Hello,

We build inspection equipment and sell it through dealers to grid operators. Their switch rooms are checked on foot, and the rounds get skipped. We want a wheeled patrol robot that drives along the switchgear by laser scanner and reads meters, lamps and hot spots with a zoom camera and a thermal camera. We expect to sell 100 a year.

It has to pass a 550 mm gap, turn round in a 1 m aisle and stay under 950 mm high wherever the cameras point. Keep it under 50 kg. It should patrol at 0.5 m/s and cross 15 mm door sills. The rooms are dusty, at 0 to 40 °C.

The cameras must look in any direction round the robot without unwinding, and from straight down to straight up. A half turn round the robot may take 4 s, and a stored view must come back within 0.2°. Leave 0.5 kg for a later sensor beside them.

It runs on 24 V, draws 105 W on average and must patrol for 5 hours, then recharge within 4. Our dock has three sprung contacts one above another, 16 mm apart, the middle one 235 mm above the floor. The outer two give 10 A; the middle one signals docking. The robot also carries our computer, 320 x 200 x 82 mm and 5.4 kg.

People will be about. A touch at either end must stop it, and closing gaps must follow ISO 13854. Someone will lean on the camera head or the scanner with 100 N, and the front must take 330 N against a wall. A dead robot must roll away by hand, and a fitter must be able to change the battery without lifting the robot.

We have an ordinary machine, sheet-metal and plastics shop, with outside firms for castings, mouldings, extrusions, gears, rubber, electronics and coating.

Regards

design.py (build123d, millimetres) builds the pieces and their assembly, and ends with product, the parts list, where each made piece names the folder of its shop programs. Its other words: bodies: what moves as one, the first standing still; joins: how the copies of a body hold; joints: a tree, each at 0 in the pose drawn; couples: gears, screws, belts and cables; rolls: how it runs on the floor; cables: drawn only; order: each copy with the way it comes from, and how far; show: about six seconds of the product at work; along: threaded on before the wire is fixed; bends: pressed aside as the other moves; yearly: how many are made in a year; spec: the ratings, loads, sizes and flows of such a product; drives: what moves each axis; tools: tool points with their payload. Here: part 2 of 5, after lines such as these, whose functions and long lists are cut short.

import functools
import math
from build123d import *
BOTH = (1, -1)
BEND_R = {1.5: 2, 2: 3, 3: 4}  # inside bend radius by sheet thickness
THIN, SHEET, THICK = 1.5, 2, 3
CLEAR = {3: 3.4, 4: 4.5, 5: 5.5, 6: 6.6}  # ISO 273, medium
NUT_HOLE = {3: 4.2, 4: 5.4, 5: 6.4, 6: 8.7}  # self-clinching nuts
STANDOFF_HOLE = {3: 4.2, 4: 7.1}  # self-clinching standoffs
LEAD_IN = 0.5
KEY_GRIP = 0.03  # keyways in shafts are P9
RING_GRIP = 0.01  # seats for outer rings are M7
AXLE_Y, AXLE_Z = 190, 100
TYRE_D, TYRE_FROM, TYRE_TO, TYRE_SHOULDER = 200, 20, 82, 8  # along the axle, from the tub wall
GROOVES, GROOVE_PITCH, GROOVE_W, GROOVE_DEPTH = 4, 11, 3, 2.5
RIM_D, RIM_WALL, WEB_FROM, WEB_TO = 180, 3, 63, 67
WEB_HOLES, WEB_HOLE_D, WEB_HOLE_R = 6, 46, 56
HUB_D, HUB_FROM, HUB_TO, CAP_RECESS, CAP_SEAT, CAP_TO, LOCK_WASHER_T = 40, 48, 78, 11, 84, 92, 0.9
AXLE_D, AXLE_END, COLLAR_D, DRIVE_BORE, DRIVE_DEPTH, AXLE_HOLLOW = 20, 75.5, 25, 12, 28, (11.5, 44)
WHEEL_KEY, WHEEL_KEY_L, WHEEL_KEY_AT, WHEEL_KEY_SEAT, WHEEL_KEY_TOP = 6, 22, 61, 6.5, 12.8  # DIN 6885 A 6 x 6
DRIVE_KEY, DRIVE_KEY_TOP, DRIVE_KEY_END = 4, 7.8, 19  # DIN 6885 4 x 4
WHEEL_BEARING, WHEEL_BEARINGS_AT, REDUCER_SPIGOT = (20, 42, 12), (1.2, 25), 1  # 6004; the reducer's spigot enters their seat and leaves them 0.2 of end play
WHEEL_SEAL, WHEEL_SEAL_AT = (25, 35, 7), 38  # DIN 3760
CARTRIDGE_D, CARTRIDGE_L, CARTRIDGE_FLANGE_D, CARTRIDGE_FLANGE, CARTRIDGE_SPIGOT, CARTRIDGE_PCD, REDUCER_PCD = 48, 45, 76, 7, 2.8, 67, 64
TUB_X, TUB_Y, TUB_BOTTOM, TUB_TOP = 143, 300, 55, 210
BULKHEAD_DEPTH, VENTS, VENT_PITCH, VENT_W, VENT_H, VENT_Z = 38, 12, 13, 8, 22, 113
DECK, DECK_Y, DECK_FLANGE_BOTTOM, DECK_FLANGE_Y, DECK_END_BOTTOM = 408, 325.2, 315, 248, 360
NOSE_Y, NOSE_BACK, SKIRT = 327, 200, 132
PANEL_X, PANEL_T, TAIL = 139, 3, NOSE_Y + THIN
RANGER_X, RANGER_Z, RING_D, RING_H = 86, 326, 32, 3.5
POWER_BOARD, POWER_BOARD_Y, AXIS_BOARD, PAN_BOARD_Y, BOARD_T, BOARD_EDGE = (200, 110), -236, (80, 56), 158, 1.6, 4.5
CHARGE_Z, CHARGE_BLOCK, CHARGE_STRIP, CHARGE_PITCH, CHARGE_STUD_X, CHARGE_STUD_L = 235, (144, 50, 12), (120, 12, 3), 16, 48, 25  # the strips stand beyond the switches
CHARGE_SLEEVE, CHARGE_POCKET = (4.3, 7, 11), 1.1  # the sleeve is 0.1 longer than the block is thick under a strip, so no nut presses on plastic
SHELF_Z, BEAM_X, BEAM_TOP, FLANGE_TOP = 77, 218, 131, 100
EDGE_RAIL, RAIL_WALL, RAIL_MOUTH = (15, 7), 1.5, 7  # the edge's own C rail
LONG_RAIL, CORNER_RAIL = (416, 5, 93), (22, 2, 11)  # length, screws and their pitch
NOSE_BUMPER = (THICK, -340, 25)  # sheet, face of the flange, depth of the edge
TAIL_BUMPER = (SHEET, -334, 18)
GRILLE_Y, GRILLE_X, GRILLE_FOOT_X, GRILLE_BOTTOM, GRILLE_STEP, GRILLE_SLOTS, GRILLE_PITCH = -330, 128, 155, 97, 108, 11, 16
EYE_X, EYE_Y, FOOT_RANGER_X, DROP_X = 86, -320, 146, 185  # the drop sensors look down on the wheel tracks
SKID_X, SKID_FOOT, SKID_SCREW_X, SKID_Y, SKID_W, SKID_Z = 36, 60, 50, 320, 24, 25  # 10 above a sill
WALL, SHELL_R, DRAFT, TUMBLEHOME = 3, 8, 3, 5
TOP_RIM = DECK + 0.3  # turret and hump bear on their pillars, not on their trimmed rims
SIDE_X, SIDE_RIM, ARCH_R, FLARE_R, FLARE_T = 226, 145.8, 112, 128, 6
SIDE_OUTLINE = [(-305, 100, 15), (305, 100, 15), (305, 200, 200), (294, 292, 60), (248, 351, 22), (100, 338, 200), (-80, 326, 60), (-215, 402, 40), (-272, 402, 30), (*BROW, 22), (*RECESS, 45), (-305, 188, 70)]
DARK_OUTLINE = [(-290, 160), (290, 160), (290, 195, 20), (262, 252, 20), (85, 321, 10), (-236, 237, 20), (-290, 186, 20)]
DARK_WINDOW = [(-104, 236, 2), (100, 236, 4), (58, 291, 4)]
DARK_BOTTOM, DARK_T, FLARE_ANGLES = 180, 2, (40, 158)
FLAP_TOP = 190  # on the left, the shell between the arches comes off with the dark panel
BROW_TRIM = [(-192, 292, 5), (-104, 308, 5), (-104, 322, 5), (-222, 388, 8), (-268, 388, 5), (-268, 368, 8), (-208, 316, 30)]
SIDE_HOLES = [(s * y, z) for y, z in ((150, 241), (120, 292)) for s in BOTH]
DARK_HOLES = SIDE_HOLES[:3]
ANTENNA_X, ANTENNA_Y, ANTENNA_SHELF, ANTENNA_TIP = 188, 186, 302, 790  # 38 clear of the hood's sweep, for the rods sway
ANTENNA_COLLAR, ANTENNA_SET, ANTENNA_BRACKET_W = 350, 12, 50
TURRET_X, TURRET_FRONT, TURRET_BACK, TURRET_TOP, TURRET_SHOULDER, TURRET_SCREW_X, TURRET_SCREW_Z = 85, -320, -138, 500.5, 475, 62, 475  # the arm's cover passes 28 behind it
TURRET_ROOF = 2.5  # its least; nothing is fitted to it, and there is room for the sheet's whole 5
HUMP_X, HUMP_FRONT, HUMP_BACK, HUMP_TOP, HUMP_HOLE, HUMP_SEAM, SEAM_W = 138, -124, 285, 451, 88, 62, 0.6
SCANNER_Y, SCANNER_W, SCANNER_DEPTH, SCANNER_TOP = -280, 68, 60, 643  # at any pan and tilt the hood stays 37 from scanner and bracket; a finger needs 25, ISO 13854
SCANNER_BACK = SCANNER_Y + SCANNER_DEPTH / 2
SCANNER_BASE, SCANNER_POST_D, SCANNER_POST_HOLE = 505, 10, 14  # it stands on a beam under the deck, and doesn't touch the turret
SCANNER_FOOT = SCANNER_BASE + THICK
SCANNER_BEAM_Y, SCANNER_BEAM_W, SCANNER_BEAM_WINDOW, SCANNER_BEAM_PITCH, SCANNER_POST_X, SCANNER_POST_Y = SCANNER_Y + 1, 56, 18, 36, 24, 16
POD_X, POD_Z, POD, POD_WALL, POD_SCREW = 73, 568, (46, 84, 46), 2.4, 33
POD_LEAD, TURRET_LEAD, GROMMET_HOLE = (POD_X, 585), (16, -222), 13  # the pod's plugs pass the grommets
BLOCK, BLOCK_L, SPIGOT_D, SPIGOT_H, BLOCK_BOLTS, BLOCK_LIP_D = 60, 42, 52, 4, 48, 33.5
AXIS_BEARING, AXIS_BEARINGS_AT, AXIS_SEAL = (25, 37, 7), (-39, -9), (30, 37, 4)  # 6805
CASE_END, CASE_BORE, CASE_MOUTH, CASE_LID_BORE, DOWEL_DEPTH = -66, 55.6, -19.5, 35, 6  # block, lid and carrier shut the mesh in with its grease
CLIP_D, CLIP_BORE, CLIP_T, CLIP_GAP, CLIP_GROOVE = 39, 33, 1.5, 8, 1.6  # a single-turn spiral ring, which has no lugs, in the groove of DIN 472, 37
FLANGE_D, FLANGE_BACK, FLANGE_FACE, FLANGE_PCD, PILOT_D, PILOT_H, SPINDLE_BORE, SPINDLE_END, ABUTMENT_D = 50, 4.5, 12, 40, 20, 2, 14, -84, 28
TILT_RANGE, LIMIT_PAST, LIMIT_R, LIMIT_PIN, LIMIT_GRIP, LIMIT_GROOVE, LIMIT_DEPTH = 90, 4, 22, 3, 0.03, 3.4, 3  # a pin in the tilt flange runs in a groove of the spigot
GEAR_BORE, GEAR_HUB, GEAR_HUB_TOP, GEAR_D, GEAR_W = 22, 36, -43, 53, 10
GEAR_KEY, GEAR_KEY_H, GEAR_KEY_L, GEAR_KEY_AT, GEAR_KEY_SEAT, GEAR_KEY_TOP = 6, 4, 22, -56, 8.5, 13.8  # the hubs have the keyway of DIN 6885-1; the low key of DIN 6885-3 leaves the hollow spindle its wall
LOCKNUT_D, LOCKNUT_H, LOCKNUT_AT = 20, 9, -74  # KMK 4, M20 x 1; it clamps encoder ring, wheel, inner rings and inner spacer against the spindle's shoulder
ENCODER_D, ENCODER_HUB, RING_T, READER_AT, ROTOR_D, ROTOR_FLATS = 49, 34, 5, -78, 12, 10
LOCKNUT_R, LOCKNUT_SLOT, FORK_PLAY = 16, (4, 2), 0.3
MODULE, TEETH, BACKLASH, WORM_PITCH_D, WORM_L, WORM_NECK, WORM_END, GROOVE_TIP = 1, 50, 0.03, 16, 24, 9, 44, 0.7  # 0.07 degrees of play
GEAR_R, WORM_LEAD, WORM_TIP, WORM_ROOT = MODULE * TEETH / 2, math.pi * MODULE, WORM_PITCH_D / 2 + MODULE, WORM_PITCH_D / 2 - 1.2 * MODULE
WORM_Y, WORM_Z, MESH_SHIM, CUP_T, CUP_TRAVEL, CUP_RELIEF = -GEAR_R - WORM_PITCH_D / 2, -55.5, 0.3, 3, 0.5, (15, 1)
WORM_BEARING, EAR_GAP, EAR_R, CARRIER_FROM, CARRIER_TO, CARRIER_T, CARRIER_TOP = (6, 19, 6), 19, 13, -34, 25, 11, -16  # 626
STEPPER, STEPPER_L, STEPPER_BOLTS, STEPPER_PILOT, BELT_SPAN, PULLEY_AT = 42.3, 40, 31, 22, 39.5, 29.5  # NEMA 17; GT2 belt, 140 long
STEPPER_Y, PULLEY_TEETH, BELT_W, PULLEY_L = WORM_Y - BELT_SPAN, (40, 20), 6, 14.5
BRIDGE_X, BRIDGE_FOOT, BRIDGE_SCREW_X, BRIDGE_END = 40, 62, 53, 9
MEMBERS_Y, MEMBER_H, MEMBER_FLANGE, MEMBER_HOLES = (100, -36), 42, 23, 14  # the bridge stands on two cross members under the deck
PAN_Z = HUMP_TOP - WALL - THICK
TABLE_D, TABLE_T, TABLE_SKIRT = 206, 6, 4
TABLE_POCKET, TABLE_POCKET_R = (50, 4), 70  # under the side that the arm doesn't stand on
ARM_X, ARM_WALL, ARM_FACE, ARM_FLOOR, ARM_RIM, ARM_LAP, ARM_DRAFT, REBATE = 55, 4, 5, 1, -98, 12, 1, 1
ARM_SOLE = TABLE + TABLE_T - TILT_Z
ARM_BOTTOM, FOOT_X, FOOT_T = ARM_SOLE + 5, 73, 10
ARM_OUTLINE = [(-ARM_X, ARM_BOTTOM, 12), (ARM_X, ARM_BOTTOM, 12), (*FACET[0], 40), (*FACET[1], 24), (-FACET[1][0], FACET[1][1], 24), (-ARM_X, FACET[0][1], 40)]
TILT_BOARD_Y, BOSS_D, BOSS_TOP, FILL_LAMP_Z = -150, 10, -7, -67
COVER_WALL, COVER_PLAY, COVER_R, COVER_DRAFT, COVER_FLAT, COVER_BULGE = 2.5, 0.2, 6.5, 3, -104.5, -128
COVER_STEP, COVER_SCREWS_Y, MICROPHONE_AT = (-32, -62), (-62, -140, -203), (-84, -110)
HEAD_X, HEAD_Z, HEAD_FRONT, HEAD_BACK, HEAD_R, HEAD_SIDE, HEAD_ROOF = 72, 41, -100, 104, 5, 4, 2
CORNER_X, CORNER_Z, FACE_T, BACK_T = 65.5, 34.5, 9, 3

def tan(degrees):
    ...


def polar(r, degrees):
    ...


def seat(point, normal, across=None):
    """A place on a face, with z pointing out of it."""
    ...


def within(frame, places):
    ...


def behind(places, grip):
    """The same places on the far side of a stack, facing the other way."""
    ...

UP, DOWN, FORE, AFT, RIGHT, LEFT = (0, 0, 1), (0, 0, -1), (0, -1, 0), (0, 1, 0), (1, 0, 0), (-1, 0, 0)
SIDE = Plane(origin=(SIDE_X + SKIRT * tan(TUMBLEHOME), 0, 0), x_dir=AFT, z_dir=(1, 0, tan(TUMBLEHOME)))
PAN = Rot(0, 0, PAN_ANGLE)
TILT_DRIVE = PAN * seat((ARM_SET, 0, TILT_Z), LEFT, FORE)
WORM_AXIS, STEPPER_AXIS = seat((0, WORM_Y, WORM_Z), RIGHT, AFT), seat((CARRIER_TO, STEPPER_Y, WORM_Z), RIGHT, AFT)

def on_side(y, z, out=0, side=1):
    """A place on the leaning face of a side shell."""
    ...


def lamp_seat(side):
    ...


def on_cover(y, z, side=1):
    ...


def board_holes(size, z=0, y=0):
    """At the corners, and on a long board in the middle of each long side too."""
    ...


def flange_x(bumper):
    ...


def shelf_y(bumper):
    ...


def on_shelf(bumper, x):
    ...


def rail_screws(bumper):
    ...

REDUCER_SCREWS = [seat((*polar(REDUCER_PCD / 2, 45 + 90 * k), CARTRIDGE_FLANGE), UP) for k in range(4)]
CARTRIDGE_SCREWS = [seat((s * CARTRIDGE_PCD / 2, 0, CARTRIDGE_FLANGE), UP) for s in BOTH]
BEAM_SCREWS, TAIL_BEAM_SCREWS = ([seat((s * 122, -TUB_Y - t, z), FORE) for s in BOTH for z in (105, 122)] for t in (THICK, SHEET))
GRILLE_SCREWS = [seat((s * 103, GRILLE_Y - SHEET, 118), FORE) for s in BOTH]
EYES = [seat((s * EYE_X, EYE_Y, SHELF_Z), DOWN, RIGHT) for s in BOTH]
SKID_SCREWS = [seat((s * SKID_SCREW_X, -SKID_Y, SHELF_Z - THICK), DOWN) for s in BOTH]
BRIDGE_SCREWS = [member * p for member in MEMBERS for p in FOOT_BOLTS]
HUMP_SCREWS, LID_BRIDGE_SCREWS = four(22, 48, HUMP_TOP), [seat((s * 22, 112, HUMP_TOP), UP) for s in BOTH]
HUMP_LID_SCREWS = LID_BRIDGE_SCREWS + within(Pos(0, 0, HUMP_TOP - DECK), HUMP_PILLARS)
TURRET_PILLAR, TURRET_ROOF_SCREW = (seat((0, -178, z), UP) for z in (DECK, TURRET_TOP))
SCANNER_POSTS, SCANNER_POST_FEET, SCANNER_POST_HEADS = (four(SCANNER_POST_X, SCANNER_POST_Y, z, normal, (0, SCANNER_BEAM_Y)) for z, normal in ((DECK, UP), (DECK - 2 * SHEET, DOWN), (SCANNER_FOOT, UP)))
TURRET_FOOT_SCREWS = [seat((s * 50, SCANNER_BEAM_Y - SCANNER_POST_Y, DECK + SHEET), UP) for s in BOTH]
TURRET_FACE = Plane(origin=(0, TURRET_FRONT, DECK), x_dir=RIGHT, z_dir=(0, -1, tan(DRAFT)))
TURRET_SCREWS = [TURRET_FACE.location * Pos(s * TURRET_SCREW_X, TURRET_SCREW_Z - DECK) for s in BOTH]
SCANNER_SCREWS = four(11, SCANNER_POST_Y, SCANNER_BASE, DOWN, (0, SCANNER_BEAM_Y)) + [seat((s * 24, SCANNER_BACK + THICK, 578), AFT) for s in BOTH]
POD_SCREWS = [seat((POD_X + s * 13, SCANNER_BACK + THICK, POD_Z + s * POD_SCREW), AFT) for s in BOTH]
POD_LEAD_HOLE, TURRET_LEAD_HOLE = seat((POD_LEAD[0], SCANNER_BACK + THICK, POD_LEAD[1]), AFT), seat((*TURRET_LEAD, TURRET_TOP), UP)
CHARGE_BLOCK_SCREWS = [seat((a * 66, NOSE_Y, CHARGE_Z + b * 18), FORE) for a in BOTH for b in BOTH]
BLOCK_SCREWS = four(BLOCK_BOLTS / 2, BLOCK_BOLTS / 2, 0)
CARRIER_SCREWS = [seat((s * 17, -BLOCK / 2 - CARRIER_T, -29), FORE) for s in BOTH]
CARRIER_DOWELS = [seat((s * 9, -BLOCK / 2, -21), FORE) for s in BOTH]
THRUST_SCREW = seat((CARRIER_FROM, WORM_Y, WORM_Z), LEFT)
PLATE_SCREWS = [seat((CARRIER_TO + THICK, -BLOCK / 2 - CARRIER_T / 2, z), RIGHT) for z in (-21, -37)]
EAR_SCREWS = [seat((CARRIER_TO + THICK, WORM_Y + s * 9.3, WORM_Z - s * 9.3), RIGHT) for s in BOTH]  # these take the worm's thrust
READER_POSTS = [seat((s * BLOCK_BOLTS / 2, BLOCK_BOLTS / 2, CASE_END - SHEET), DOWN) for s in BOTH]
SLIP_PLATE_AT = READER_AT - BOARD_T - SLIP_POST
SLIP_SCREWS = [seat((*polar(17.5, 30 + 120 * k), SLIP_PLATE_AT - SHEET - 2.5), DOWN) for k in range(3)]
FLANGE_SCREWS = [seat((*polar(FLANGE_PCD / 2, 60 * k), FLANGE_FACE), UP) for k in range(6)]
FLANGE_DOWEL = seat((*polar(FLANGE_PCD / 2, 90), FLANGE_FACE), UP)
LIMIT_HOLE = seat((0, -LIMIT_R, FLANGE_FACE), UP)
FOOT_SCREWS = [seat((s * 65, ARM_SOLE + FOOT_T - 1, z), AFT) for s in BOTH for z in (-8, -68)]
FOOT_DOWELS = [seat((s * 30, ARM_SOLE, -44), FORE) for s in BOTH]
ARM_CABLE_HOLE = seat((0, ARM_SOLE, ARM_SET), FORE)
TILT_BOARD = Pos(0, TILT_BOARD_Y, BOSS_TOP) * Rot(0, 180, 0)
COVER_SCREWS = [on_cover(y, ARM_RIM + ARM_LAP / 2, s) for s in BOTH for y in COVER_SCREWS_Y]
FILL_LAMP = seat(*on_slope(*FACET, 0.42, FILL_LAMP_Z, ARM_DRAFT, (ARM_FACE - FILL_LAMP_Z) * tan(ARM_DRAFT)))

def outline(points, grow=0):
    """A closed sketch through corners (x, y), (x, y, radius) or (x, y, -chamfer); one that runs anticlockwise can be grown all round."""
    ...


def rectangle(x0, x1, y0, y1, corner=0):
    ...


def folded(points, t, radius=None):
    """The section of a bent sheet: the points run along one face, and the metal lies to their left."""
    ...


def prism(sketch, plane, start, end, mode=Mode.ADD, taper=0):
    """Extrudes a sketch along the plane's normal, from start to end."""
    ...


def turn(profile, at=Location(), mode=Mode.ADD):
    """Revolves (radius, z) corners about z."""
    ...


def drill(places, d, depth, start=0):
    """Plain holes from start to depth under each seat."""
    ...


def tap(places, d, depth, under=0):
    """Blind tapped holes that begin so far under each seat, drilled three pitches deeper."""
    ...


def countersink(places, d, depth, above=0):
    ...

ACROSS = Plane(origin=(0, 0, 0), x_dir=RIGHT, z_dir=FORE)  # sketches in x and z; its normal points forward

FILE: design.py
def beam_body(bumper, fixings):
    """A trough with open corners: its back is screwed to the bulkhead, and its front and ends back the safety edge's rails."""
    (t, y, _), x = bumper, flange_x(bumper)
    bend, half = t + BEND_R[t], CORNER_RAIL[0] / 2
    with BuildPart() as beam:
        prism(folded([(y, FLANGE_TOP), (y, SHELF_Z), (-TUB_Y, SHELF_Z), (-TUB_Y, BEAM_TOP)], t), Plane.YZ, bend + t - x, x - bend - t)  # straight from end to end
        prism(folded([(-x, FLANGE_TOP), (-x, SHELF_Z), (x, SHELF_Z), (x, FLANGE_TOP)], t), ACROSS, -shelf_y(bumper) - half, half - shelf_y(bumper))
        prism(rectangle(-BEAM_X, BEAM_X, SHELF_Z + 2 * bend, BEAM_TOP, 3), ACROSS, TUB_Y, TUB_Y + t)
        prism(rectangle(-92, 92, SHELF_Z + bend + 4 * t, VENT_Z + VENT_H / 2, 5), ACROSS, TUB_Y, TUB_Y + t, Mode.SUBTRACT)
        drill(fixings, CLEAR[5], t)
        drill(on_shelf(bumper, FOOT_RANGER_X) + on_shelf(bumper, DROP_X), 12.2, t)
        drill(rail_screws(bumper), NUT_HOLE[3], RAIL_WALL + t)
        drill(SKID_SCREWS, NUT_HOLE[5], THICK + t)
    return beam.part


def make_bumper_beam():
    with BuildPart() as beam:
        add(beam_body(NOSE_BUMPER, BEAM_SCREWS))
        drill(GRILLE_SCREWS, STANDOFF_HOLE[4], 35)
        drill(EYES, NUT_HOLE[6], THICK)
    return beam.part


def make_tail_beam():  # drawn as at the nose
    return beam_body(TAIL_BUMPER, TAIL_BEAM_SCREWS)


def make_skid():
    """Hangs under a bumper beam and catches the robot when a push tips it."""
    x, floor = SKID_X, SKID_Z + THICK
    with BuildPart() as skid:
        prism(folded([(SKID_FOOT, SHELF_Z), (x, SHELF_Z), (x, floor), (-x, floor), (-x, SHELF_Z), (-SKID_FOOT, SHELF_Z)], THICK), ACROSS, SKID_Y - SKID_W / 2, SKID_Y + SKID_W / 2)
        drill(SKID_SCREWS, CLEAR[5], THICK)
    return skid.part


def make_grille():
    half = [(GRILLE_FOOT_X, GRILLE_BOTTOM, 2), (GRILLE_FOOT_X, GRILLE_STEP, 2), (GRILLE_X, GRILLE_STEP + 3, 4), (GRILLE_X - 6, BEAM_TOP, 2)]
    with BuildPart() as grille:
        prism(outline(half + [(-x, z, r) for x, z, r in half[::-1]]), ACROSS, -GRILLE_Y, SHEET - GRILLE_Y)
        with BuildSketch(ACROSS.offset(-GRILLE_Y)):
            with Locations((0, VENT_Z + 2)), GridLocations(GRILLE_PITCH, 0, GRILLE_SLOTS, 1):
                SlotOverall(VENT_H, 4, rotation=90)
        extrude(amount=SHEET, mode=Mode.SUBTRACT)
        drill(GRILLE_SCREWS, CLEAR[4], SHEET)
    return grille.part


def make_ranger_ring():
    with BuildPart() as ring:
        turn([(10.1, 0), (RING_D / 2, 0), (RING_D / 2, RING_H, -1), (12.1, RING_H), (12.1, RING_H - 2), (10.1, RING_H - 2)])
    return ring.part


CHARGE_FACE = seat((0, TAIL + CHARGE_BLOCK[2], CHARGE_Z), AFT, LEFT)
CHARGE_STRIPS = [Pos(0, k * CHARGE_PITCH, CHARGE_SLEEVE[2] - CHARGE_BLOCK[2]) for k in (-1, 0, 1)]
STRIP_STUDS = [seat((s * CHARGE_STUD_X, 0, CHARGE_STRIP[2]), UP, (s, 0, 0)) for s in BOTH]


def make_charge_block():
    with BuildPart() as block:
        prism(rectangle(-CHARGE_BLOCK[0] / 2, CHARGE_BLOCK[0] / 2, -CHARGE_BLOCK[1] / 2, CHARGE_BLOCK[1] / 2, 5), Plane.XY, -CHARGE_BLOCK[2], 0)
        with BuildSketch():
            with GridLocations(0, CHARGE_PITCH, 1, 3):
                SlotOverall(CHARGE_STRIP[0] + 0.4, CHARGE_STRIP[1] + 0.4)
        extrude(amount=-CHARGE_POCKET, mode=Mode.SUBTRACT)
        drill([strip * p for strip in CHARGE_STRIPS for p in STRIP_STUDS], CHARGE_SLEEVE[1] + 0.2, 20)
        drill(within(CHARGE_FACE.inverse(), CHARGE_BLOCK_SCREWS), 4, 20)
    return block.part


def make_charge_strip():
    with BuildPart() as strip:
        with BuildSketch():
            SlotOverall(*CHARGE_STRIP[:2])
        extrude(amount=CHARGE_STRIP[2])
        drill(STRIP_STUDS, 4, CHARGE_STRIP[2])
    return strip.part


def make_board(size):
    with BuildPart() as board:
        prism(rectangle(-size[0] / 2, size[0] / 2, -size[1] / 2, size[1] / 2), Plane.XY, 0, BOARD_T)
        drill(board_holes(size, BOARD_T), 3.2, BOARD_T)
    return board.part


def make_power_board():
    return make_board(POWER_BOARD)


def make_axis_board():
    return make_board(AXIS_BOARD)


# Wheels: z along the axle, outward from the tub wall

def make_wheel_cartridge():
    """Its spigot sits in the tub wall, and the reducer's spigot in its bearing seat."""
    bore, floor, c = (WHEEL_BEARING[1] - RING_GRIP) / 2, WHEEL_BEARINGS_AT[1] + WHEEL_BEARING[2], -LEAD_IN
    with BuildPart() as cartridge:
        turn([(bore, -CARTRIDGE_SPIGOT, c), (CARTRIDGE_D / 2, -CARTRIDGE_SPIGOT, c), (CARTRIDGE_D / 2, 0), (CARTRIDGE_FLANGE_D / 2, 0, c), (CARTRIDGE_FLANGE_D / 2, CARTRIDGE_FLANGE, c), (CARTRIDGE_D / 2, CARTRIDGE_FLANGE, 1),
              (CARTRIDGE_D / 2, CARTRIDGE_L, -1), (WHEEL_SEAL[1] / 2, CARTRIDGE_L, c), (WHEEL_SEAL[1] / 2, floor), (bore, floor)])
        drill(REDUCER_SCREWS, CLEAR[5], CARTRIDGE_FLANGE)
        drill(CARTRIDGE_SCREWS, CLEAR[4], CARTRIDGE_FLANGE)
    return cartridge.part


def make_axle():
    start, seat_r, hub_r, c = WHEEL_BEARINGS_AT[0] + 0.5, (AXLE_D + 0.01) / 2, (AXLE_D - 0.02) / 2, -LEAD_IN
    collar, past = (WHEEL_BEARINGS_AT[0] + WHEEL_BEARING[2], WHEEL_BEARINGS_AT[1]), WHEEL_BEARINGS_AT[1] + WHEEL_BEARING[2]
    hollow_d, deep = AXLE_HOLLOW
    with BuildPart() as axle:
        turn([(0, deep + hollow_d / 2 * tan(31)), (hollow_d / 2, deep), (hollow_d / 2, DRIVE_DEPTH), (DRIVE_BORE / 2, DRIVE_DEPTH), (DRIVE_BORE / 2, start, c), (seat_r, start, c), (seat_r, collar[0]), (COLLAR_D / 2, collar[0], -0.3),
              (COLLAR_D / 2, collar[1], -0.3), (seat_r, collar[1]), (seat_r, past), (hub_r, past + 0.5), (hub_r, AXLE_END, -1), (0, AXLE_END)])
        prism(rectangle(0, DRIVE_KEY_TOP, -DRIVE_KEY / 2, DRIVE_KEY / 2), Plane.XY, start, DRIVE_KEY_END, Mode.SUBTRACT)
        with BuildSketch(Plane.YZ.offset(WHEEL_KEY_SEAT)):
            with Locations((0, WHEEL_KEY_AT)):
                SlotOverall(WHEEL_KEY_L - KEY_GRIP, WHEEL_KEY - KEY_GRIP, rotation=90)
        extrude(amount=AXLE_D, mode=Mode.SUBTRACT)
        tap([seat((0, 0, AXLE_END), UP)], 6, 16)
    return axle.part


def make_seal_sleeve():
    start = WHEEL_BEARINGS_AT[1] + WHEEL_BEARING[2]
    with BuildPart() as sleeve:
        turn([(AXLE_D / 2 + 0.02, start, -0.3), (WHEEL_SEAL[0] / 2, start, -LEAD_IN), (WHEEL_SEAL[0] / 2, HUB_FROM, -0.3), (AXLE_D / 2 + 0.02, HUB_FROM, -0.3)])
    return sleeve.part


RIM_FROM, RIM_TO, RIM_DRAFT = TYRE_FROM + 1, TYRE_TO - 1, 1.5


def rim_profile(stock=0):
    """The rim's section; with stock on its turned faces and no bore, that of its casting."""
    d, inside, out, hub = tan(RIM_DRAFT), RIM_D / 2 - RIM_WALL, RIM_D / 2 + stock, HUB_D / 2
    near, far, hub_near, hub_far = RIM_FROM - stock, RIM_TO + stock, HUB_FROM - stock, HUB_TO + stock
    tread = [(out, near), (out + (WEB_FROM - near) * tan(1), WEB_FROM), (out, far)] if stock else [(out, near, -1), (out, far, -1)]
    bore = [(0, hub_far), (0, hub_near)] if stock else [(AXLE_D / 2, hub_far, -LEAD_IN), (AXLE_D / 2, hub_near, -LEAD_IN)]
    return [(hub - stock * d, hub_near), (hub + (WEB_FROM - HUB_FROM) * d, WEB_FROM, 3), (inside - (WEB_FROM - RIM_FROM) * d, WEB_FROM, 3), (inside + stock * d, near), *tread,
            (inside + stock * d, far), (inside - (RIM_TO - WEB_TO) * d, WEB_TO, 3), (hub + (HUB_TO - WEB_TO) * d, WEB_TO, 2.5), (hub - stock * d, hub_far), *bore]


def rim_body(stock=0):
    with BuildPart() as body:
        turn(rim_profile(stock))
        for k in range(WEB_HOLES):
            turn([(0, WEB_FROM), (WEB_HOLE_D / 2, WEB_FROM), (WEB_HOLE_D / 2 + 0.2, WEB_TO), (0, WEB_TO)], Pos(*polar(WEB_HOLE_R, 360 / WEB_HOLES * k)), Mode.SUBTRACT)
    return body.part


def make_rim():
    with BuildPart() as rim:
        add(rim_body())
        prism(rectangle(0, WHEEL_KEY_TOP, -WHEEL_KEY / 2, WHEEL_KEY / 2), Plane.XY, HUB_FROM, HUB_TO, Mode.SUBTRACT)
    return rim.part


def make_tyre():
    r, middle, tread = TYRE_D / 2, (TYRE_FROM + TYRE_TO) / 2, []
    for k in range(GROOVES):
        z = middle + (k - (GROOVES - 1) / 2) * GROOVE_PITCH
        tread += [(r, z - GROOVE_W / 2 - 0.3), (r - GROOVE_DEPTH, z - GROOVE_W / 2 + 0.3, 0.8), (r - GROOVE_DEPTH, z + GROOVE_W / 2 - 0.3, 0.8), (r, z + GROOVE_W / 2 + 0.3)]
    with BuildPart() as tyre:
        turn([(RIM_D / 2, TYRE_FROM), (r, TYRE_FROM + 1, TYRE_SHOULDER), *tread, (r, TYRE_TO - 1, TYRE_SHOULDER), (RIM_D / 2, TYRE_TO)])
    return tyre.part


def make_hub_cap():
    """Its one screw clamps rim, seal sleeve and outer bearing against the axle's collar."""
    pilot, nose, out, recess = (AXLE_D - 0.1) / 2, AXLE_END + 0.5, HUB_D / 2 - 0.5, CAP_RECESS / 2
    with BuildPart() as cap:
        turn([(CLEAR[6] / 2, nose), (pilot, nose, -LEAD_IN), (pilot, HUB_TO), (out, HUB_TO), (out, HUB_TO + 5), (13, CAP_TO, 3), (recess, CAP_TO), (recess, CAP_SEAT), (CLEAR[6] / 2, CAP_SEAT)])
    return cap.part


# Shells: vacuum formed; each body less the same body a wall smaller, which is also its forming tool

@functools.cache
def side_body(inset=0, base=SIDE_RIM):
    with BuildPart() as body:
        prism(outline(SIDE_OUTLINE, (SIDE_X - base) * tan(DRAFT) - inset / math.cos(math.radians(DRAFT))), Plane.YZ, base, SIDE_X + 6, taper=DRAFT)
        split(bisect_by=SIDE.offset(-inset), keep=Keep.BOTTOM)
        fillet(body.faces().sort_by(Axis.X)[-1].edges(), SHELL_R - inset)
    return body.part


@functools.cache
def make_right_shell():
    with BuildPart() as shell:
        add(side_body())
        add(side_body(WALL, SIDE_RIM - 1), mode=Mode.SUBTRACT)
        split(bisect_by=Plane.XY.offset(SKIRT))
        drill([seat((SIDE_X, s * AXLE_Y, AXLE_Z), RIGHT) for s in BOTH], 2 * ARCH_R, 20)
        drill([on_side(y, z) for y, z in SIDE_HOLES], CLEAR[4], WALL + 1, -1)
        drill([lamp_seat(1)], 10.3, WALL + 1, -1)
        drill([seat((ANTENNA_X, ANTENNA_Y, ANTENNA_COLLAR + 5), UP)], 16, 20)
    return shell.part


def make_left_shell():
    with BuildPart() as shell:
        add(make_right_shell())
        prism(rectangle(-AXLE_Y, AXLE_Y, AXLE_Z, FLAP_TOP), Plane.YZ, SIDE_X - 20, SIDE_X + 10, Mode.SUBTRACT)
        mirror(about=Plane.YZ, mode=Mode.REPLACE)
    return shell.part


def make_battery_flap():
    with BuildPart() as flap:
        with BuildSketch():
            add(rectangle(-AXLE_Y, AXLE_Y, SKIRT + 0.5, FLAP_TOP))
            with Locations((AXLE_Y, AXLE_Z), (-AXLE_Y, AXLE_Z)):
                Circle(ARCH_R, mode=Mode.SUBTRACT)
        extrude(amount=WALL)
    return flap.part


def make_dark_panel():
    with BuildPart() as panel:
        with BuildSketch():
            add(outline(DARK_OUTLINE))
            add(outline(DARK_WINDOW), mode=Mode.SUBTRACT)
            add(rectangle(-AXLE_Y, AXLE_Y, 0, DARK_BOTTOM), mode=Mode.SUBTRACT)
            add(rectangle(-300, 300, 0, DARK_BOTTOM - 4), mode=Mode.SUBTRACT)
            with Locations((AXLE_Y, AXLE_Z), (-AXLE_Y, AXLE_Z)):
                Circle(ARCH_R, mode=Mode.SUBTRACT)
            with Locations(*DARK_HOLES):
                Circle(CLEAR[4] / 2, mode=Mode.SUBTRACT)
        extrude(amount=DARK_T)
    return panel.part


def make_arch_flare():
    with BuildPart() as flare:
        with BuildSketch():
            with BuildLine():
                arc = CenterArc((0, 0), (ARCH_R + FLARE_R) / 2, FLARE_ANGLES[0], FLARE_ANGLES[1] - FLARE_ANGLES[0])
            SlotArc(arc, FLARE_R - ARCH_R)
        extrude(amount=FLARE_T)
    return flare.part


def make_brow_trim():
    with BuildPart() as trim:
        prism(outline(BROW_TRIM), Plane.XY, 0, SHEET)
    return trim.part


def leaning(point, heading, lean):
    """A facet through a point that faces a compass heading (0 is +x) and leans back from the upright."""
    return Plane(origin=point, z_dir=(*polar(1, heading), tan(lean)))


TURRET_WALLS = [TURRET_FACE, leaning((0, TURRET_FRONT + 4, TURRET_TOP - 15), -90, 35), leaning((0, TURRET_BACK, DECK), 90, 8), leaning((0, TURRET_BACK - 10, TURRET_SHOULDER), 90, 40),
                *(leaning((s * TURRET_X, 0, DECK), 90 - s * 90, DRAFT) for s in BOTH), *(leaning((s * (TURRET_X - 3.5), 0, TURRET_SHOULDER), 90 - s * 90, 43) for s in BOTH)]
TURRET_OUTSIDE, TURRET_INSIDE = ([Plane.XY.offset(TURRET_TOP + rise), *TURRET_WALLS] for rise in (0, WALL - TURRET_ROOF))
HUMP_FACETS = [Plane.XY.offset(HUMP_TOP), leaning((0, HUMP_FRONT, DECK), -90, 10), leaning((0, HUMP_BACK, DECK), 90, 8), leaning((0, HUMP_BACK - 3, DECK + 20), 90, 62),
               *(leaning((s * HUMP_X, 0, DECK), 90 - s * 90, 4) for s in BOTH), *(leaning((s * (HUMP_X - 1), 0, DECK + 22), 90 - s * 90, 50) for s in BOTH),
               *(leaning((s * HUMP_X, -30, DECK), -90 + s * 48, 25) for s in BOTH), *(leaning((s * HUMP_X, HUMP_BACK - 40, DECK), 90 - s * 50, 10) for s in BOTH)]


def faceted_body(facets, inset=0, base=TOP_RIM):
    with BuildPart() as body:
        prism(rectangle(-400, 400, -400, 400), Plane.XY, DECK - 20, DECK + 200)
        for facet in facets:
            split(bisect_by=facet.offset(-SHELL_R), keep=Keep.BOTTOM)
        offset(amount=SHELL_R - inset, kind=Kind.ARC)
        split(bisect_by=Plane.XY.offset(base))
    return body.part


def make_turret():
    with BuildPart() as turret:
        add(faceted_body(TURRET_OUTSIDE))
        add(faceted_body(TURRET_INSIDE, WALL, DECK - 1), mode=Mode.SUBTRACT)
        drill(within(Pos(0, 0, TURRET_TOP - DECK), SCANNER_POSTS), SCANNER_POST_HOLE, WALL + 1)
        drill([TURRET_ROOF_SCREW], CLEAR[4], WALL)
        drill([seat((0, SCANNER_Y, TURRET_TOP), UP)], 20, WALL)
        drill([TURRET_LEAD_HOLE], GROMMET_HOLE, WALL)
        drill(TURRET_SCREWS, CLEAR[4], WALL + 1, -1)
    return turret.part


def hump_half(side, inset=0, base=TOP_RIM):
    """What lies before the seam (-1) or behind it (1)."""
    with BuildPart() as half:
        add(faceted_body(HUMP_FACETS, inset, base))
        split(bisect_by=Plane(origin=(0, HUMP_SEAM + side * SEAM_W / 2, 0), z_dir=(0, side, 0)))
    return half.part


def make_hump():
    with BuildPart() as hump:
        add(hump_half(-1))
        add(faceted_body(HUMP_FACETS, WALL, DECK - 1), mode=Mode.SUBTRACT)
        drill([seat((0, 0, HUMP_TOP), UP)], HUMP_HOLE, WALL)
        drill(HUMP_SCREWS, CLEAR[4], WALL)
    return hump.part


def make_hump_lid():
    """Its screws lie outside the turntable; it slides off aft, and bares the pan board and the stepper."""
    with BuildPart() as lid:
        add(hump_half(1))
        add(faceted_body(HUMP_FACETS, WALL, DECK - 1), mode=Mode.SUBTRACT)
        drill(HUMP_LID_SCREWS, CLEAR[4], WALL)
    return lid.part


def make_scanner_post():
    r, length = SCANNER_POST_D / 2, SCANNER_BASE - DECK
    with BuildPart() as post:
        turn([(0, 0), (r, 0), (r, length), (0, length)])
        tap([seat((0, 0, 0), DOWN), seat((0, 0, length), UP)], 4, 10)
    return post.part


def make_turret_bracket():
    inner = TURRET_FACE.offset(-WALL)
    top = inner.from_local_coords((0, TURRET_SCREW_Z - DECK + 7))
    heel = top.Y - (top.Z - DECK) * tan(DRAFT)
    with BuildPart() as bracket:
        prism(folded([(top.Y, top.Z), (heel, DECK), (heel + 30, DECK)], SHEET), Plane.YZ, -TURRET_SCREW_X - 7, TURRET_SCREW_X + 7)
        chamfer(bracket.edges().filter_by(Axis(inner.origin, inner.z_dir)).group_by(Axis.Z)[-1], 5)
        prism(rectangle(-52, 52, 22, 100, 10), inner, -SHEET - 1, 1, Mode.SUBTRACT)
        prism(rectangle(-SCANNER_POST_X - 12, SCANNER_POST_X + 12, heel + 14, 0, 5), Plane.XY, DECK, DECK + SHEET, Mode.SUBTRACT)  # clears the scanner's posts
        drill(TURRET_FOOT_SCREWS, CLEAR[4], SHEET)
        drill(TURRET_SCREWS, NUT_HOLE[4], WALL + SHEET + 1)
    return bracket.part


def make_scanner_bracket():
    """The scanner stands on its foot, so the posts level it and not the bend; its wing carries the pod."""
    x, front, back, top = SCANNER_W / 2, SCANNER_BACK - SCANNER_DEPTH, SCANNER_BACK + THICK, SCANNER_TOP - 2
    out, low, high = POD_X + POD[0] / 2, POD_Z - POD[1] / 2, POD_Z + POD[1] / 2
    gusset = [(x + 18, high, 16), (x + 7, top, 3), (x - 4, top, 3), (x - 16, high - 20, 9)]
    wing = [(-x, SCANNER_BASE), (x, SCANNER_BASE), (x, low, 3), (out, low, 9), (out, high, 9), *gusset, (-x, high - 20, 5)]
    with BuildPart() as bracket:
        prism(folded([(front, SCANNER_BASE), (back, SCANNER_BASE), (back, top)], THICK), Plane.YZ, -x, out)
        prism(outline(wing), ACROSS, 0, 400, Mode.INTERSECT)
        prism(outline([(-x, front, 20), (x, front, 20), (x, SCANNER_Y), (out, SCANNER_Y), (out, back), (-x, back)]), Plane.XY, SCANNER_BASE, top, Mode.INTERSECT)
        countersink(SCANNER_POST_HEADS, 4, THICK)
        drill(SCANNER_SCREWS, CLEAR[4], THICK)
        drill([seat((0, SCANNER_Y, SCANNER_FOOT), UP)], 20, THICK)
        drill(POD_SCREWS, CLEAR[3], THICK)
        drill([POD_LEAD_HOLE], GROMMET_HOLE, THICK)
    return bracket.part


POD_FRAME = seat((POD_X, SCANNER_BACK - POD[2], POD_Z), AFT, LEFT)


def make_pod():
    """Holds the loudspeaker and the air sensor beside the scanner; z from its face to its open back."""
    w, h, bosses = POD[0] / 2, POD[1] / 2, within(POD_FRAME.inverse(), POD_SCREWS)
    with BuildPart() as pod:
        prism(rectangle(-w, w, -h, h, 9), Plane.XY, 0, POD[2])
        chamfer(pod.faces().sort_by(Axis.Z)[0].edges(), 1.5)
        prism(rectangle(-w + POD_WALL, w - POD_WALL, -h + POD_WALL, h - POD_WALL, 9 - POD_WALL), Plane.XY, POD_WALL, POD[2], Mode.SUBTRACT)
        with BuildSketch(Plane.XY.offset(POD_WALL)):
            with Locations(*[(p.position.X + math.copysign(2, p.position.X), p.position.Y + math.copysign(2, p.position.Y)) for p in bosses]):
                RectangleRounded(13, 13, 5)
        extrude(amount=POD[2] - POD_WALL)
        with BuildSketch():
            with Locations((0, 6)), GridLocations(0, 5, 1, 5):
                SlotOverall(20, 2)
            with Locations((0, -22)):
                SlotOverall(10, 2)
        extrude(amount=POD_WALL, mode=Mode.SUBTRACT)
        drill(bosses, 2.3, 14)
    return pod.part


# Worm drive

def case_outline():
    """Of the gear case at the back of the block; the worm carrier stands at its mouth."""
    half = BLOCK / 2
    x = math.sqrt(half**2 - CASE_MOUTH**2)
    with BuildSketch() as sketch:
        with BuildLine():
            FilletPolyline((half, 0), (half, half), (-half, half), (-half, 0), radius=4)
            RadiusArc((-half, 0), (-x, CASE_MOUTH), -half)
            Line((-x, CASE_MOUTH), (x, CASE_MOUTH))
            RadiusArc((x, CASE_MOUTH), (half, 0), -half)
        make_face()
    return sketch.face()


def limit_groove():
    swing = TILT_RANGE + LIMIT_PAST
    with BuildSketch() as sketch:
        with BuildLine():
            arc = CenterArc((0, 0), LIMIT_R, -90 - swing, 2 * swing)
        SlotArc(arc, LIMIT_GROOVE)
    return sketch.face()


def make_axis_block():
    half, bore, clip = BLOCK / 2, (AXIS_BEARING[1] - RING_GRIP) / 2, AXIS_BEARINGS_AT[1] + AXIS_BEARING[2]
    with BuildPart() as block:
        prism(rectangle(-half, half, -half, half, 4), Plane.XY, -BLOCK_L, 0)
        prism(case_outline(), Plane.XY, CASE_END, -BLOCK_L)
        turn([(0, 0), ((SPIGOT_D - 0.04) / 2, 0), ((SPIGOT_D - 0.04) / 2, SPIGOT_H, -LEAD_IN), (0, SPIGOT_H)])
        turn([(0, SPIGOT_H), (bore + LEAD_IN, SPIGOT_H), (bore, SPIGOT_H - LEAD_IN), (bore, clip + CLIP_GROOVE), (CLIP_D / 2, clip + CLIP_GROOVE), (CLIP_D / 2, clip), (bore, clip), (bore, AXIS_BEARINGS_AT[0]),
              (BLOCK_LIP_D / 2, AXIS_BEARINGS_AT[0]), (BLOCK_LIP_D / 2, -BLOCK_L), (CASE_BORE / 2, -BLOCK_L), (CASE_BORE / 2, CASE_END), (0, CASE_END)], mode=Mode.SUBTRACT)
        prism(limit_groove(), Plane.XY, SPIGOT_H - LIMIT_DEPTH, SPIGOT_H, Mode.SUBTRACT)
        tap(BLOCK_SCREWS, 5, 12.5)
        tap(CARRIER_SCREWS, 5, 10.5, CARRIER_T)
        tap(READER_POSTS, 3, 8, SHEET)
        for p in CARRIER_DOWELS:
            turn([(0, 0), (1.5, 0), (1.5, -DOWEL_DEPTH), (1.4, -DOWEL_DEPTH), (1.4, -DOWEL_DEPTH - 1), (0, -DOWEL_DEPTH - 1 - 1.4 * tan(31))], p, Mode.SUBTRACT)
    return block.part


def make_case_lid():
    with BuildPart() as lid:
        prism(case_outline(), Plane.XY, CASE_END - SHEET, CASE_END)
        drill([seat((0, 0, CASE_END), UP)], CASE_LID_BORE, SHEET)
        drill(READER_POSTS, CLEAR[3], SHEET)
    return lid.part


SPACERS_FROM = AXIS_BEARINGS_AT[0] + AXIS_BEARING[2]


def make_bearing_spacer():
    r = (AXIS_BEARING[1] - 0.1) / 2
    with BuildPart() as spacer:
        turn([(BLOCK_LIP_D / 2, SPACERS_FROM), (r, SPACERS_FROM, -0.3), (r, AXIS_BEARINGS_AT[1], -0.3), (BLOCK_LIP_D / 2, AXIS_BEARINGS_AT[1])])
    return spacer.part

def make_inner_spacer():
    """Takes the locknut's force past the balls. It is lapped shorter than the outer spacer by the bearings' end play, and drawn as long."""
    r = (AXIS_BEARING[0] + 0.2) / 2
    with BuildPart() as spacer:
        turn([(r, SPACERS_FROM), (ABUTMENT_D / 2, SPACERS_FROM), (ABUTMENT_D / 2, AXIS_BEARINGS_AT[1]), (r, AXIS_BEARINGS_AT[1], -0.3)])
    return spacer.part


def make_hub_spacer():
    """Reaches through the block's lip from the worm wheel's hub to the inner ring."""
    r = (GEAR_BORE + 0.1) / 2
    with BuildPart() as spacer:
        turn([(r, GEAR_HUB_TOP), (ABUTMENT_D / 2, GEAR_HUB_TOP), (ABUTMENT_D / 2, AXIS_BEARINGS_AT[0]), (r, AXIS_BEARINGS_AT[0], -0.3)])
    return spacer.part


def make_spindle():
    shoulder, step, relief, c = AXIS_BEARINGS_AT[1] + AXIS_BEARING[2], AXIS_BEARINGS_AT[0] + 0.5, LOCKNUT_AT + 1, -LEAD_IN
    journal, gear, pilot, top, land = (AXIS_BEARING[0] + 0.01) / 2, (GEAR_BORE - 0.02) / 2, (PILOT_D - 0.04) / 2, FLANGE_FACE + PILOT_H, AXIS_SEAL[0] / 2
    with BuildPart() as spindle:
        turn([(SPINDLE_BORE / 2, SPINDLE_END, c), (LOCKNUT_D / 2, SPINDLE_END, -0.8), (LOCKNUT_D / 2, relief - 2), (LOCKNUT_D / 2 - 0.8, relief - 2), (LOCKNUT_D / 2 - 0.8, relief), (gear, relief, c), (gear, step), (journal, step, c),
              (journal, shoulder), (land, shoulder, ABUTMENT_D / 2 - land), (land, FLANGE_BACK), (FLANGE_D / 2, FLANGE_BACK, c), (FLANGE_D / 2, FLANGE_FACE, c), (pilot, FLANGE_FACE), (pilot, top, c), (SPINDLE_BORE / 2, top, -1)])
        with BuildSketch(Plane.YZ.offset(GEAR_KEY_SEAT)):
            with Locations((0, GEAR_KEY_AT)):
                SlotOverall(GEAR_KEY_L - KEY_GRIP, GEAR_KEY - KEY_GRIP, rotation=90)
        extrude(amount=GEAR_BORE, mode=Mode.SUBTRACT)
        drill(FLANGE_SCREWS, 4, FLANGE_FACE - FLANGE_BACK)
        drill([FLANGE_DOWEL], 3, FLANGE_FACE - FLANGE_BACK)
        drill([LIMIT_HOLE], LIMIT_PIN - LIMIT_GRIP, FLANGE_FACE - FLANGE_BACK)
    return spindle.part


def tooth_gap(z):
    """A gap of the worm wheel, so far off its middle plane: what the worm's thread sweeps out as the two roll together."""
    def thread_flank(side, y):
        half = (WORM_LEAD - GROOVE_TIP + BACKLASH) / 2 - (math.hypot(y, z) - WORM_ROOT) * tan(20)
        return side * half + WORM_LEAD * math.atan2(z, y) / math.tau

    def wheel_flank(side, y):
        depth, slope = y - WORM_PITCH_D / 2, (thread_flank(side, y + 0.01) - thread_flank(side, y - 0.01)) / 0.02
        contact = Vector(-depth / slope, depth - GEAR_R)
        return contact.rotate(Axis.Z, math.degrees((thread_flank(side, y) - contact.X) / GEAR_R))

    deep, shallow = math.sqrt((WORM_TIP + 0.2) ** 2 - z**2), WORM_PITCH_D / 2 - 1.5 * MODULE
    left, right = ([wheel_flank(side, y) for y in (deep, (deep + shallow) / 2, shallow)] for side in BOTH)
    with BuildSketch() as gap:
        with BuildLine():
            ThreePointArc(*left)
            Line(left[2], right[2])
            ThreePointArc(*right[::-1])
            Polyline(right[0], *(p.normalized() * (-WORM_Y - deep - 0.05) for p in (right[0], left[0])), left[0])
        make_face()
    return Pos(0, 0, WORM_Z + z) * gap.face()


def make_worm_wheel():
    """A stock wheel, throated and hobbed for a worm of this size: it bears along lines, 240 MPa at 4 N m on one tooth."""
    low, high, top, c = WORM_Z - GEAR_W / 2, WORM_Z + GEAR_W / 2, GEAR_HUB_TOP, -LEAD_IN
    with BuildPart() as gap:
        loft([tooth_gap(k * (GEAR_W + 0.2) / 4) for k in range(-2, 3)])
    with BuildPart() as wheel:
        turn([(GEAR_BORE / 2, low, c), (GEAR_D / 2, low), (GEAR_D / 2, high), (GEAR_HUB / 2, high), (GEAR_HUB / 2, top, -0.3), (GEAR_BORE / 2, top, c)])
        with Locations((0, 0, WORM_Z)):
            Torus(-WORM_Y, WORM_PITCH_D / 2 - MODULE, mode=Mode.SUBTRACT)
        with PolarLocations(0, TEETH):
            add(gap.part, mode=Mode.SUBTRACT)
        prism(rectangle(0, GEAR_KEY_TOP, -GEAR_KEY / 2, GEAR_KEY / 2), Plane.XY, low, top, Mode.SUBTRACT)
    return wheel.part


WORM_FLAT, WORM_FLAT_FROM, WORM_SEAT_D, WORM_FAR = 2.5, PULLEY_AT + 7, WORM_BEARING[1] + 0.01, -EAR_GAP - WORM_BEARING[2]


def worm_profile():
    journal = (WORM_BEARING[0] + 0.005) / 2
    return [(0, WORM_FAR), (journal, WORM_FAR, -LEAD_IN), (journal, -EAR_GAP), (WORM_NECK / 2, -EAR_GAP), (WORM_NECK / 2, -WORM_L / 2, 0.8), (WORM_TIP, -WORM_L / 2, -2), (WORM_TIP, WORM_L / 2, -2), (WORM_NECK / 2, WORM_L / 2, 0.8),
            (WORM_NECK / 2, EAR_GAP), (journal, EAR_GAP), (journal, WORM_END, -LEAD_IN), (2 * tan(30), WORM_END), (0, WORM_END - 2)]


def make_worm():
    """One start, right hand; its lead angle of 3.6 degrees holds the axis without power."""
    out = WORM_TIP + 0.2
    wide = GROOVE_TIP / 2 + (out - WORM_ROOT) * tan(20)
    with BuildPart() as groove:
        with BuildLine():
            Helix(WORM_LEAD, WORM_LEAD, WORM_ROOT)
        sweep(Plane.XZ * outline([(WORM_ROOT, -GROOVE_TIP / 2), (out, -wide), (out, wide), (WORM_ROOT, GROOVE_TIP / 2)]), is_frenet=True)
    with BuildPart() as worm:
        turn(worm_profile(), Rot(0, 0, 90))
        for k in range(-5, 5):
            add(groove.part.moved(Pos(0, 0, (k + 0.5) * WORM_LEAD)), mode=Mode.SUBTRACT)
        prism(rectangle(WORM_FLAT, WORM_TIP, -WORM_TIP, WORM_TIP), Plane.XY, WORM_FLAT_FROM, WORM_END, Mode.SUBTRACT)
    return worm.part


CARRIER_FOOT, WORM_ROOM, CUP_FLOOR = -BLOCK / 2 - MESH_SHIM, WORM_TIP + 1, WORM_FAR - CUP_T - CUP_TRAVEL


def carrier_outline(nook=0):
    """Seen along the worm, in y and z: a foot that bolts to the block, and the body round the worm."""
    back = -BLOCK / 2 - CARRIER_T
    return [(CARRIER_FOOT, CARRIER_TOP, 1), (back, CARRIER_TOP, 2), (back, WORM_Z + EAR_R + 5, 8), (WORM_Y - EAR_R, WORM_Z + EAR_R - 2, 6), (WORM_Y - EAR_R, WORM_Z - EAR_R, 4), (WORM_Y + EAR_R, WORM_Z - EAR_R, 2),
            (WORM_Y + EAR_R, WORM_Z + EAR_R, 2), (CARRIER_FOOT, WORM_Z + EAR_R, nook)]


def carrier_pocket():
    return rectangle(-EAR_GAP, EAR_GAP, WORM_Z - WORM_ROOM, WORM_Z + WORM_ROOM, 4.5)


def make_worm_carrier():
    """The outer rings slide in their seats (H7), between the motor plate and the thrust cup."""
    bore = WORM_SEAT_D / 2
    with BuildPart() as carrier:
        prism(outline(carrier_outline()), Plane.YZ, CARRIER_FROM, CARRIER_TO)
        prism(carrier_pocket(), ACROSS, 0, WORM_ROOM - WORM_Y, Mode.SUBTRACT)
        turn([(0, CARRIER_TO), (bore + 0.3, CARRIER_TO), (bore, CARRIER_TO - 0.3), (bore, CUP_FLOOR), (0, CUP_FLOOR)], WORM_AXIS, Mode.SUBTRACT)
        drill([THRUST_SCREW], 6, CUP_FLOOR - CARRIER_FROM)
        drill(CARRIER_SCREWS, CLEAR[5], CARRIER_T)
        drill(CARRIER_DOWELS, 3.1, 0, -CARRIER_T)
        tap(PLATE_SCREWS, 3, 8.5, THICK)
        tap(EAR_SCREWS, 3, 6, THICK)
    return carrier.part


def make_thrust_cup():
    """A set screw presses it on the far outer ring until the worm has no end play, and a nut locks the screw."""
    r, back = (WORM_BEARING[1] - 0.1) / 2, WORM_FAR - CUP_T
    with BuildPart() as cup:
        turn([(0, back), (r, back), (r, WORM_FAR, -0.3), (0, WORM_FAR)])
        drill([seat((0, 0, WORM_FAR), UP)], *CUP_RELIEF)
    return cup.part


def make_mesh_shim():
    """Under the carrier's foot. Its foil is chosen in steps of 0.02, so that the mesh has 0.04 of play at most; a thinner one takes up wear."""
    with BuildPart() as shim:
        prism(rectangle(-CARRIER_TO, CARRIER_TO, -BLOCK_L + 1, CARRIER_TOP, 2), ACROSS, BLOCK / 2, -CARRIER_FOOT)
        drill(CARRIER_SCREWS, CLEAR[5], CARRIER_T)
        drill(CARRIER_DOWELS, CLEAR[3], 0, -MESH_SHIM)
    return shim.part


def make_motor_plate():
    """Its slots let the stepper slide to tension the belt."""
    half, ear = STEPPER / 2 + 1, EAR_R + 2
    with BuildPart() as plate:
        with BuildSketch(Plane.YZ.offset(CARRIER_TO)):
            add(outline([(STEPPER_Y - half - 1, WORM_Z - half, 4), (STEPPER_Y + half, WORM_Z - half, 6), (WORM_Y + ear, WORM_Z - ear, 5), (WORM_Y + ear, WORM_Z + EAR_R, 5), (-BLOCK / 2 - 0.5, WORM_Z + EAR_R, 0.5),
                         (-BLOCK / 2 - 0.5, CARRIER_TOP, 3), (-BLOCK / 2 - CARRIER_T - 2, CARRIER_TOP, 3), (STEPPER_Y + half - 4, WORM_Z + half, 6), (STEPPER_Y - half - 1, WORM_Z + half, 4)]))
            with Locations((STEPPER_Y, WORM_Z)):
                SlotCenterToCenter(2, STEPPER_PILOT + 0.4, mode=Mode.SUBTRACT)
                with GridLocations(STEPPER_BOLTS, STEPPER_BOLTS, 2, 2):
                    SlotCenterToCenter(2, CLEAR[3], mode=Mode.SUBTRACT)
            with Locations((WORM_Y, WORM_Z)):
                Circle(7.5, mode=Mode.SUBTRACT)
        extrude(amount=THICK)
        drill(PLATE_SCREWS, CLEAR[3], THICK)
        countersink(EAR_SCREWS, 3, THICK)
    return plate.part


def make_slip_ring_plate():
    with BuildPart() as plate:
        prism(outline([(-31, 31, 6), (-31, 10, 10), (-12, -25, 10), (12, -25, 10), (31, 10, 10), (31, 31, 6)]), Plane.XY, SLIP_PLATE_AT - SHEET, SLIP_PLATE_AT)
        drill([seat((0, 0, SLIP_PLATE_AT), UP)], 16, SHEET)
        drill(READER_POSTS, CLEAR[3], 0, -50)
        drill(SLIP_SCREWS, NUT_HOLE[3], 6)
    return plate.part


FORK_AT = SPINDLE_END - FORK_PLAY - THIN


def make_drive_fork():
    """Takes the slip ring's rotor round by its flats; its fingers float in two slots of the locknut, so the rotor bears no side load."""
    x, half, tip = LOCKNUT_R - LOCKNUT_SLOT[1] + FORK_PLAY + THIN, LOCKNUT_SLOT[0] / 2 - FORK_PLAY, LOCKNUT_AT - 2
    with BuildPart() as fork:
        prism(folded([(-x, tip), (-x, FORK_AT), (x, FORK_AT), (x, tip)], THIN), ACROSS, -half, half)
        turn([(0, FORK_AT), (9.5, FORK_AT), (9.5, FORK_AT + THIN), (0, FORK_AT + THIN)])
        with BuildSketch(Plane.XY.offset(FORK_AT)):
            Circle((ROTOR_D + FORK_PLAY) / 2)
            Rectangle(2 * ROTOR_D, ROTOR_FLATS + FORK_PLAY, mode=Mode.INTERSECT)
        extrude(amount=THIN, mode=Mode.SUBTRACT)
    return fork.part


def make_pan_bridge():
    x, top, reach = BRIDGE_X - THICK, PAN_Z, MEMBER_HOLES + BRIDGE_END
    with BuildPart() as bridge:
        prism(folded([(-BRIDGE_FOOT, DECK), (-x, DECK), (-x, top), (x, top), (x, DECK), (BRIDGE_FOOT, DECK)], THICK), ACROSS, -MEMBERS_Y[0] - reach, reach - MEMBERS_Y[1])
        prism(rectangle(-22, 22, HUMP_SEAM, MEMBERS_Y[0], 8), Plane.XY, top, top + THICK, Mode.SUBTRACT)
        drill([seat((0, 0, top + THICK), UP)], SPIGOT_D + 0.2, THICK)
        drill(within(Pos(0, 0, top + THICK), BLOCK_SCREWS) + BRIDGE_SCREWS, CLEAR[5], THICK)
        drill(HUMP_SCREWS + LID_BRIDGE_SCREWS, NUT_HOLE[4], WALL + THICK)
    return bridge.part


ARM_ON_TABLE = Pos(0, 0, -PAN_Z) * PAN.inverse() * TILT_DRIVE
TABLE_POCKETS = [seat((*polar(TABLE_POCKET_R, 180 + 46 * k), FLANGE_FACE), DOWN) for k in (-1, 0, 1)]


def make_turntable():
    r, top = TABLE_D / 2, FLANGE_FACE + TABLE_T
    with BuildPart() as table:
        turn([(PILOT_D / 2, FLANGE_FACE, -LEAD_IN), (r - 4, FLANGE_FACE), (r - 4, FLANGE_FACE - TABLE_SKIRT), (r, FLANGE_FACE - TABLE_SKIRT, -LEAD_IN), (r, top, -4), (PILOT_D / 2, top, -LEAD_IN)])
        countersink(within(Pos(0, 0, TABLE_T), FLANGE_SCREWS), 4, TABLE_T)
        drill([Pos(0, 0, TABLE_T) * FLANGE_DOWEL], 3.1, TABLE_T)
        drill(TABLE_POCKETS, *TABLE_POCKET)
        drill(within(ARM_ON_TABLE, FOOT_SCREWS), 4, FOOT_T + TABLE_T)
        drill(within(ARM_ON_TABLE, behind(FOOT_DOWELS, 0)), 4, TABLE_T)
    return table.part


# Arm

def arm_room(rim):
    with BuildPart() as room:
        prism(outline(ARM_OUTLINE, (ARM_FACE - rim) * tan(ARM_DRAFT) - ARM_WALL), Plane.XY, rim, ARM_FLOOR, taper=ARM_DRAFT)
        fillet(room.faces().sort_by(Axis.Z)[-1].edges(), 3)
    return room.part


def arm_casting(stock=0):
    """The sand casting, parted where the cover begins; stock lies on the faces that are milled."""
    parting, d = ARM_RIM + ARM_LAP, tan(ARM_DRAFT)
    grown, rim = (ARM_FACE - parting) * d, ARM_RIM - stock
    with BuildPart() as casting:
        prism(outline(ARM_OUTLINE, grown), Plane.XY, parting, ARM_FACE, taper=ARM_DRAFT)
        fillet(casting.faces().sort_by(Axis.Z)[-1].edges(), 5)
        prism(outline(ARM_OUTLINE, REBATE + stock), Plane.XY, parting, rim, taper=ARM_DRAFT if stock else 0)
        prism(rectangle(-FOOT_X - 1, FOOT_X + 1, ARM_SOLE - 2 - stock, ARM_SOLE + FOOT_T + 0.6, 3), Plane.XY, parting, ARM_FACE - 1, taper=ARM_DRAFT)
        add(arm_room(rim), mode=Mode.SUBTRACT)
        prism(rectangle(-BLOCK / 2 - 3, BLOCK / 2 + 3, -BLOCK / 2 - 3, BLOCK / 2 + 3, 8), Plane.XY, ARM_FLOOR, -stock, taper=45)
        for p in within(TILT_BOARD, board_holes(AXIS_BOARD)):
            turn([(0, 0), (BOSS_D / 2, 0), (BOSS_D / 2 + 0.5, BOSS_TOP - ARM_FLOOR, 3), (BOSS_D, BOSS_TOP - ARM_FLOOR), (BOSS_D, BOSS_TOP - ARM_FLOOR - 1), (0, BOSS_TOP - ARM_FLOOR - 1)], p)
    return casting.part


def make_arm():
    with BuildPart() as arm:
        add(arm_casting())
        split(bisect_by=Plane(origin=(0, ARM_SOLE, 0), z_dir=AFT))
        drill([seat((0, 0, ARM_FACE), UP)], SPIGOT_D, ARM_FACE)
        countersink(within(Pos(0, 0, ARM_FACE), BLOCK_SCREWS), 5, ARM_FACE)
        countersink(FOOT_SCREWS, 4, FOOT_T, 1.5)
        drill(FOOT_DOWELS, 4.1, FOOT_T + 2)
        drill([ARM_CABLE_HOLE], PILOT_D, FOOT_T + 2)
        drill([FILL_LAMP], 20.5, ARM_WALL + 1, -1)
        tap(within(TILT_BOARD, board_holes(AXIS_BOARD)), 3, 7.5)
        drill(COVER_SCREWS, 3, COVER_WALL + ARM_WALL + 1)
    return arm.part


@functools.cache
def cover_body(inset=0, base=ARM_RIM + ARM_LAP - 0.5):
    grown = REBATE + COVER_PLAY + COVER_WALL - inset + (base - ARM_RIM) * tan(COVER_DRAFT)
    side = [(-300, -60), (-300, COVER_BULGE), (COVER_STEP[1], COVER_BULGE, 25), (COVER_STEP[0], COVER_FLAT, 15), (100, COVER_FLAT), (100, -60)]
    with BuildPart() as body:
        prism(outline(ARM_OUTLINE, grown), Plane.XY, base, COVER_BULGE - 2, taper=COVER_DRAFT)
        prism(outline(side, -inset), Plane.YZ, -100, 100, Mode.INTERSECT)
        fillet([e for f in body.faces() if f.normal_at().Z < -0.5 for e in f.edges() if e.length < 90 or e.geom_type != GeomType.LINE or abs(e.tangent_at(0.5).X) < 0.9 or e.center().Y < ARM_BOTTOM + 5], COVER_R - inset)
    return body.part


def make_arm_cover():
    with BuildPart() as cover:
        add(cover_body())
        add(cover_body(COVER_WALL, ARM_RIM + ARM_LAP + 1), mode=Mode.SUBTRACT)
        drill(COVER_SCREWS, CLEAR[3], COVER_WALL + 1, -1)
        drill([on_cover(*MICROPHONE_AT)], 10.3, COVER_WALL + 1, -1)
    return cover.part


# Head

def head_outline():
    return rectangle(-HEAD_X, HEAD_X, -HEAD_Z, HEAD_Z, HEAD_R)


def head_corners(wide=4.5, high=5.5, r=4):
    """Of the extrusion's hollow; metal is left in each corner for the end screws."""
    x, z, cx, cz = HEAD_X - HEAD_SIDE, HEAD_Z - HEAD_ROOF, CORNER_X - wide, CORNER_Z - high
    corner = [(x, cz, 1.5), (cx, cz, r), (cx, z, 1.5)]
    return [(a * px, b * pz, r) for a, b in ((1, 1), (-1, 1), (-1, -1), (1, -1)) for px, pz, r in corner[:: a * b]]
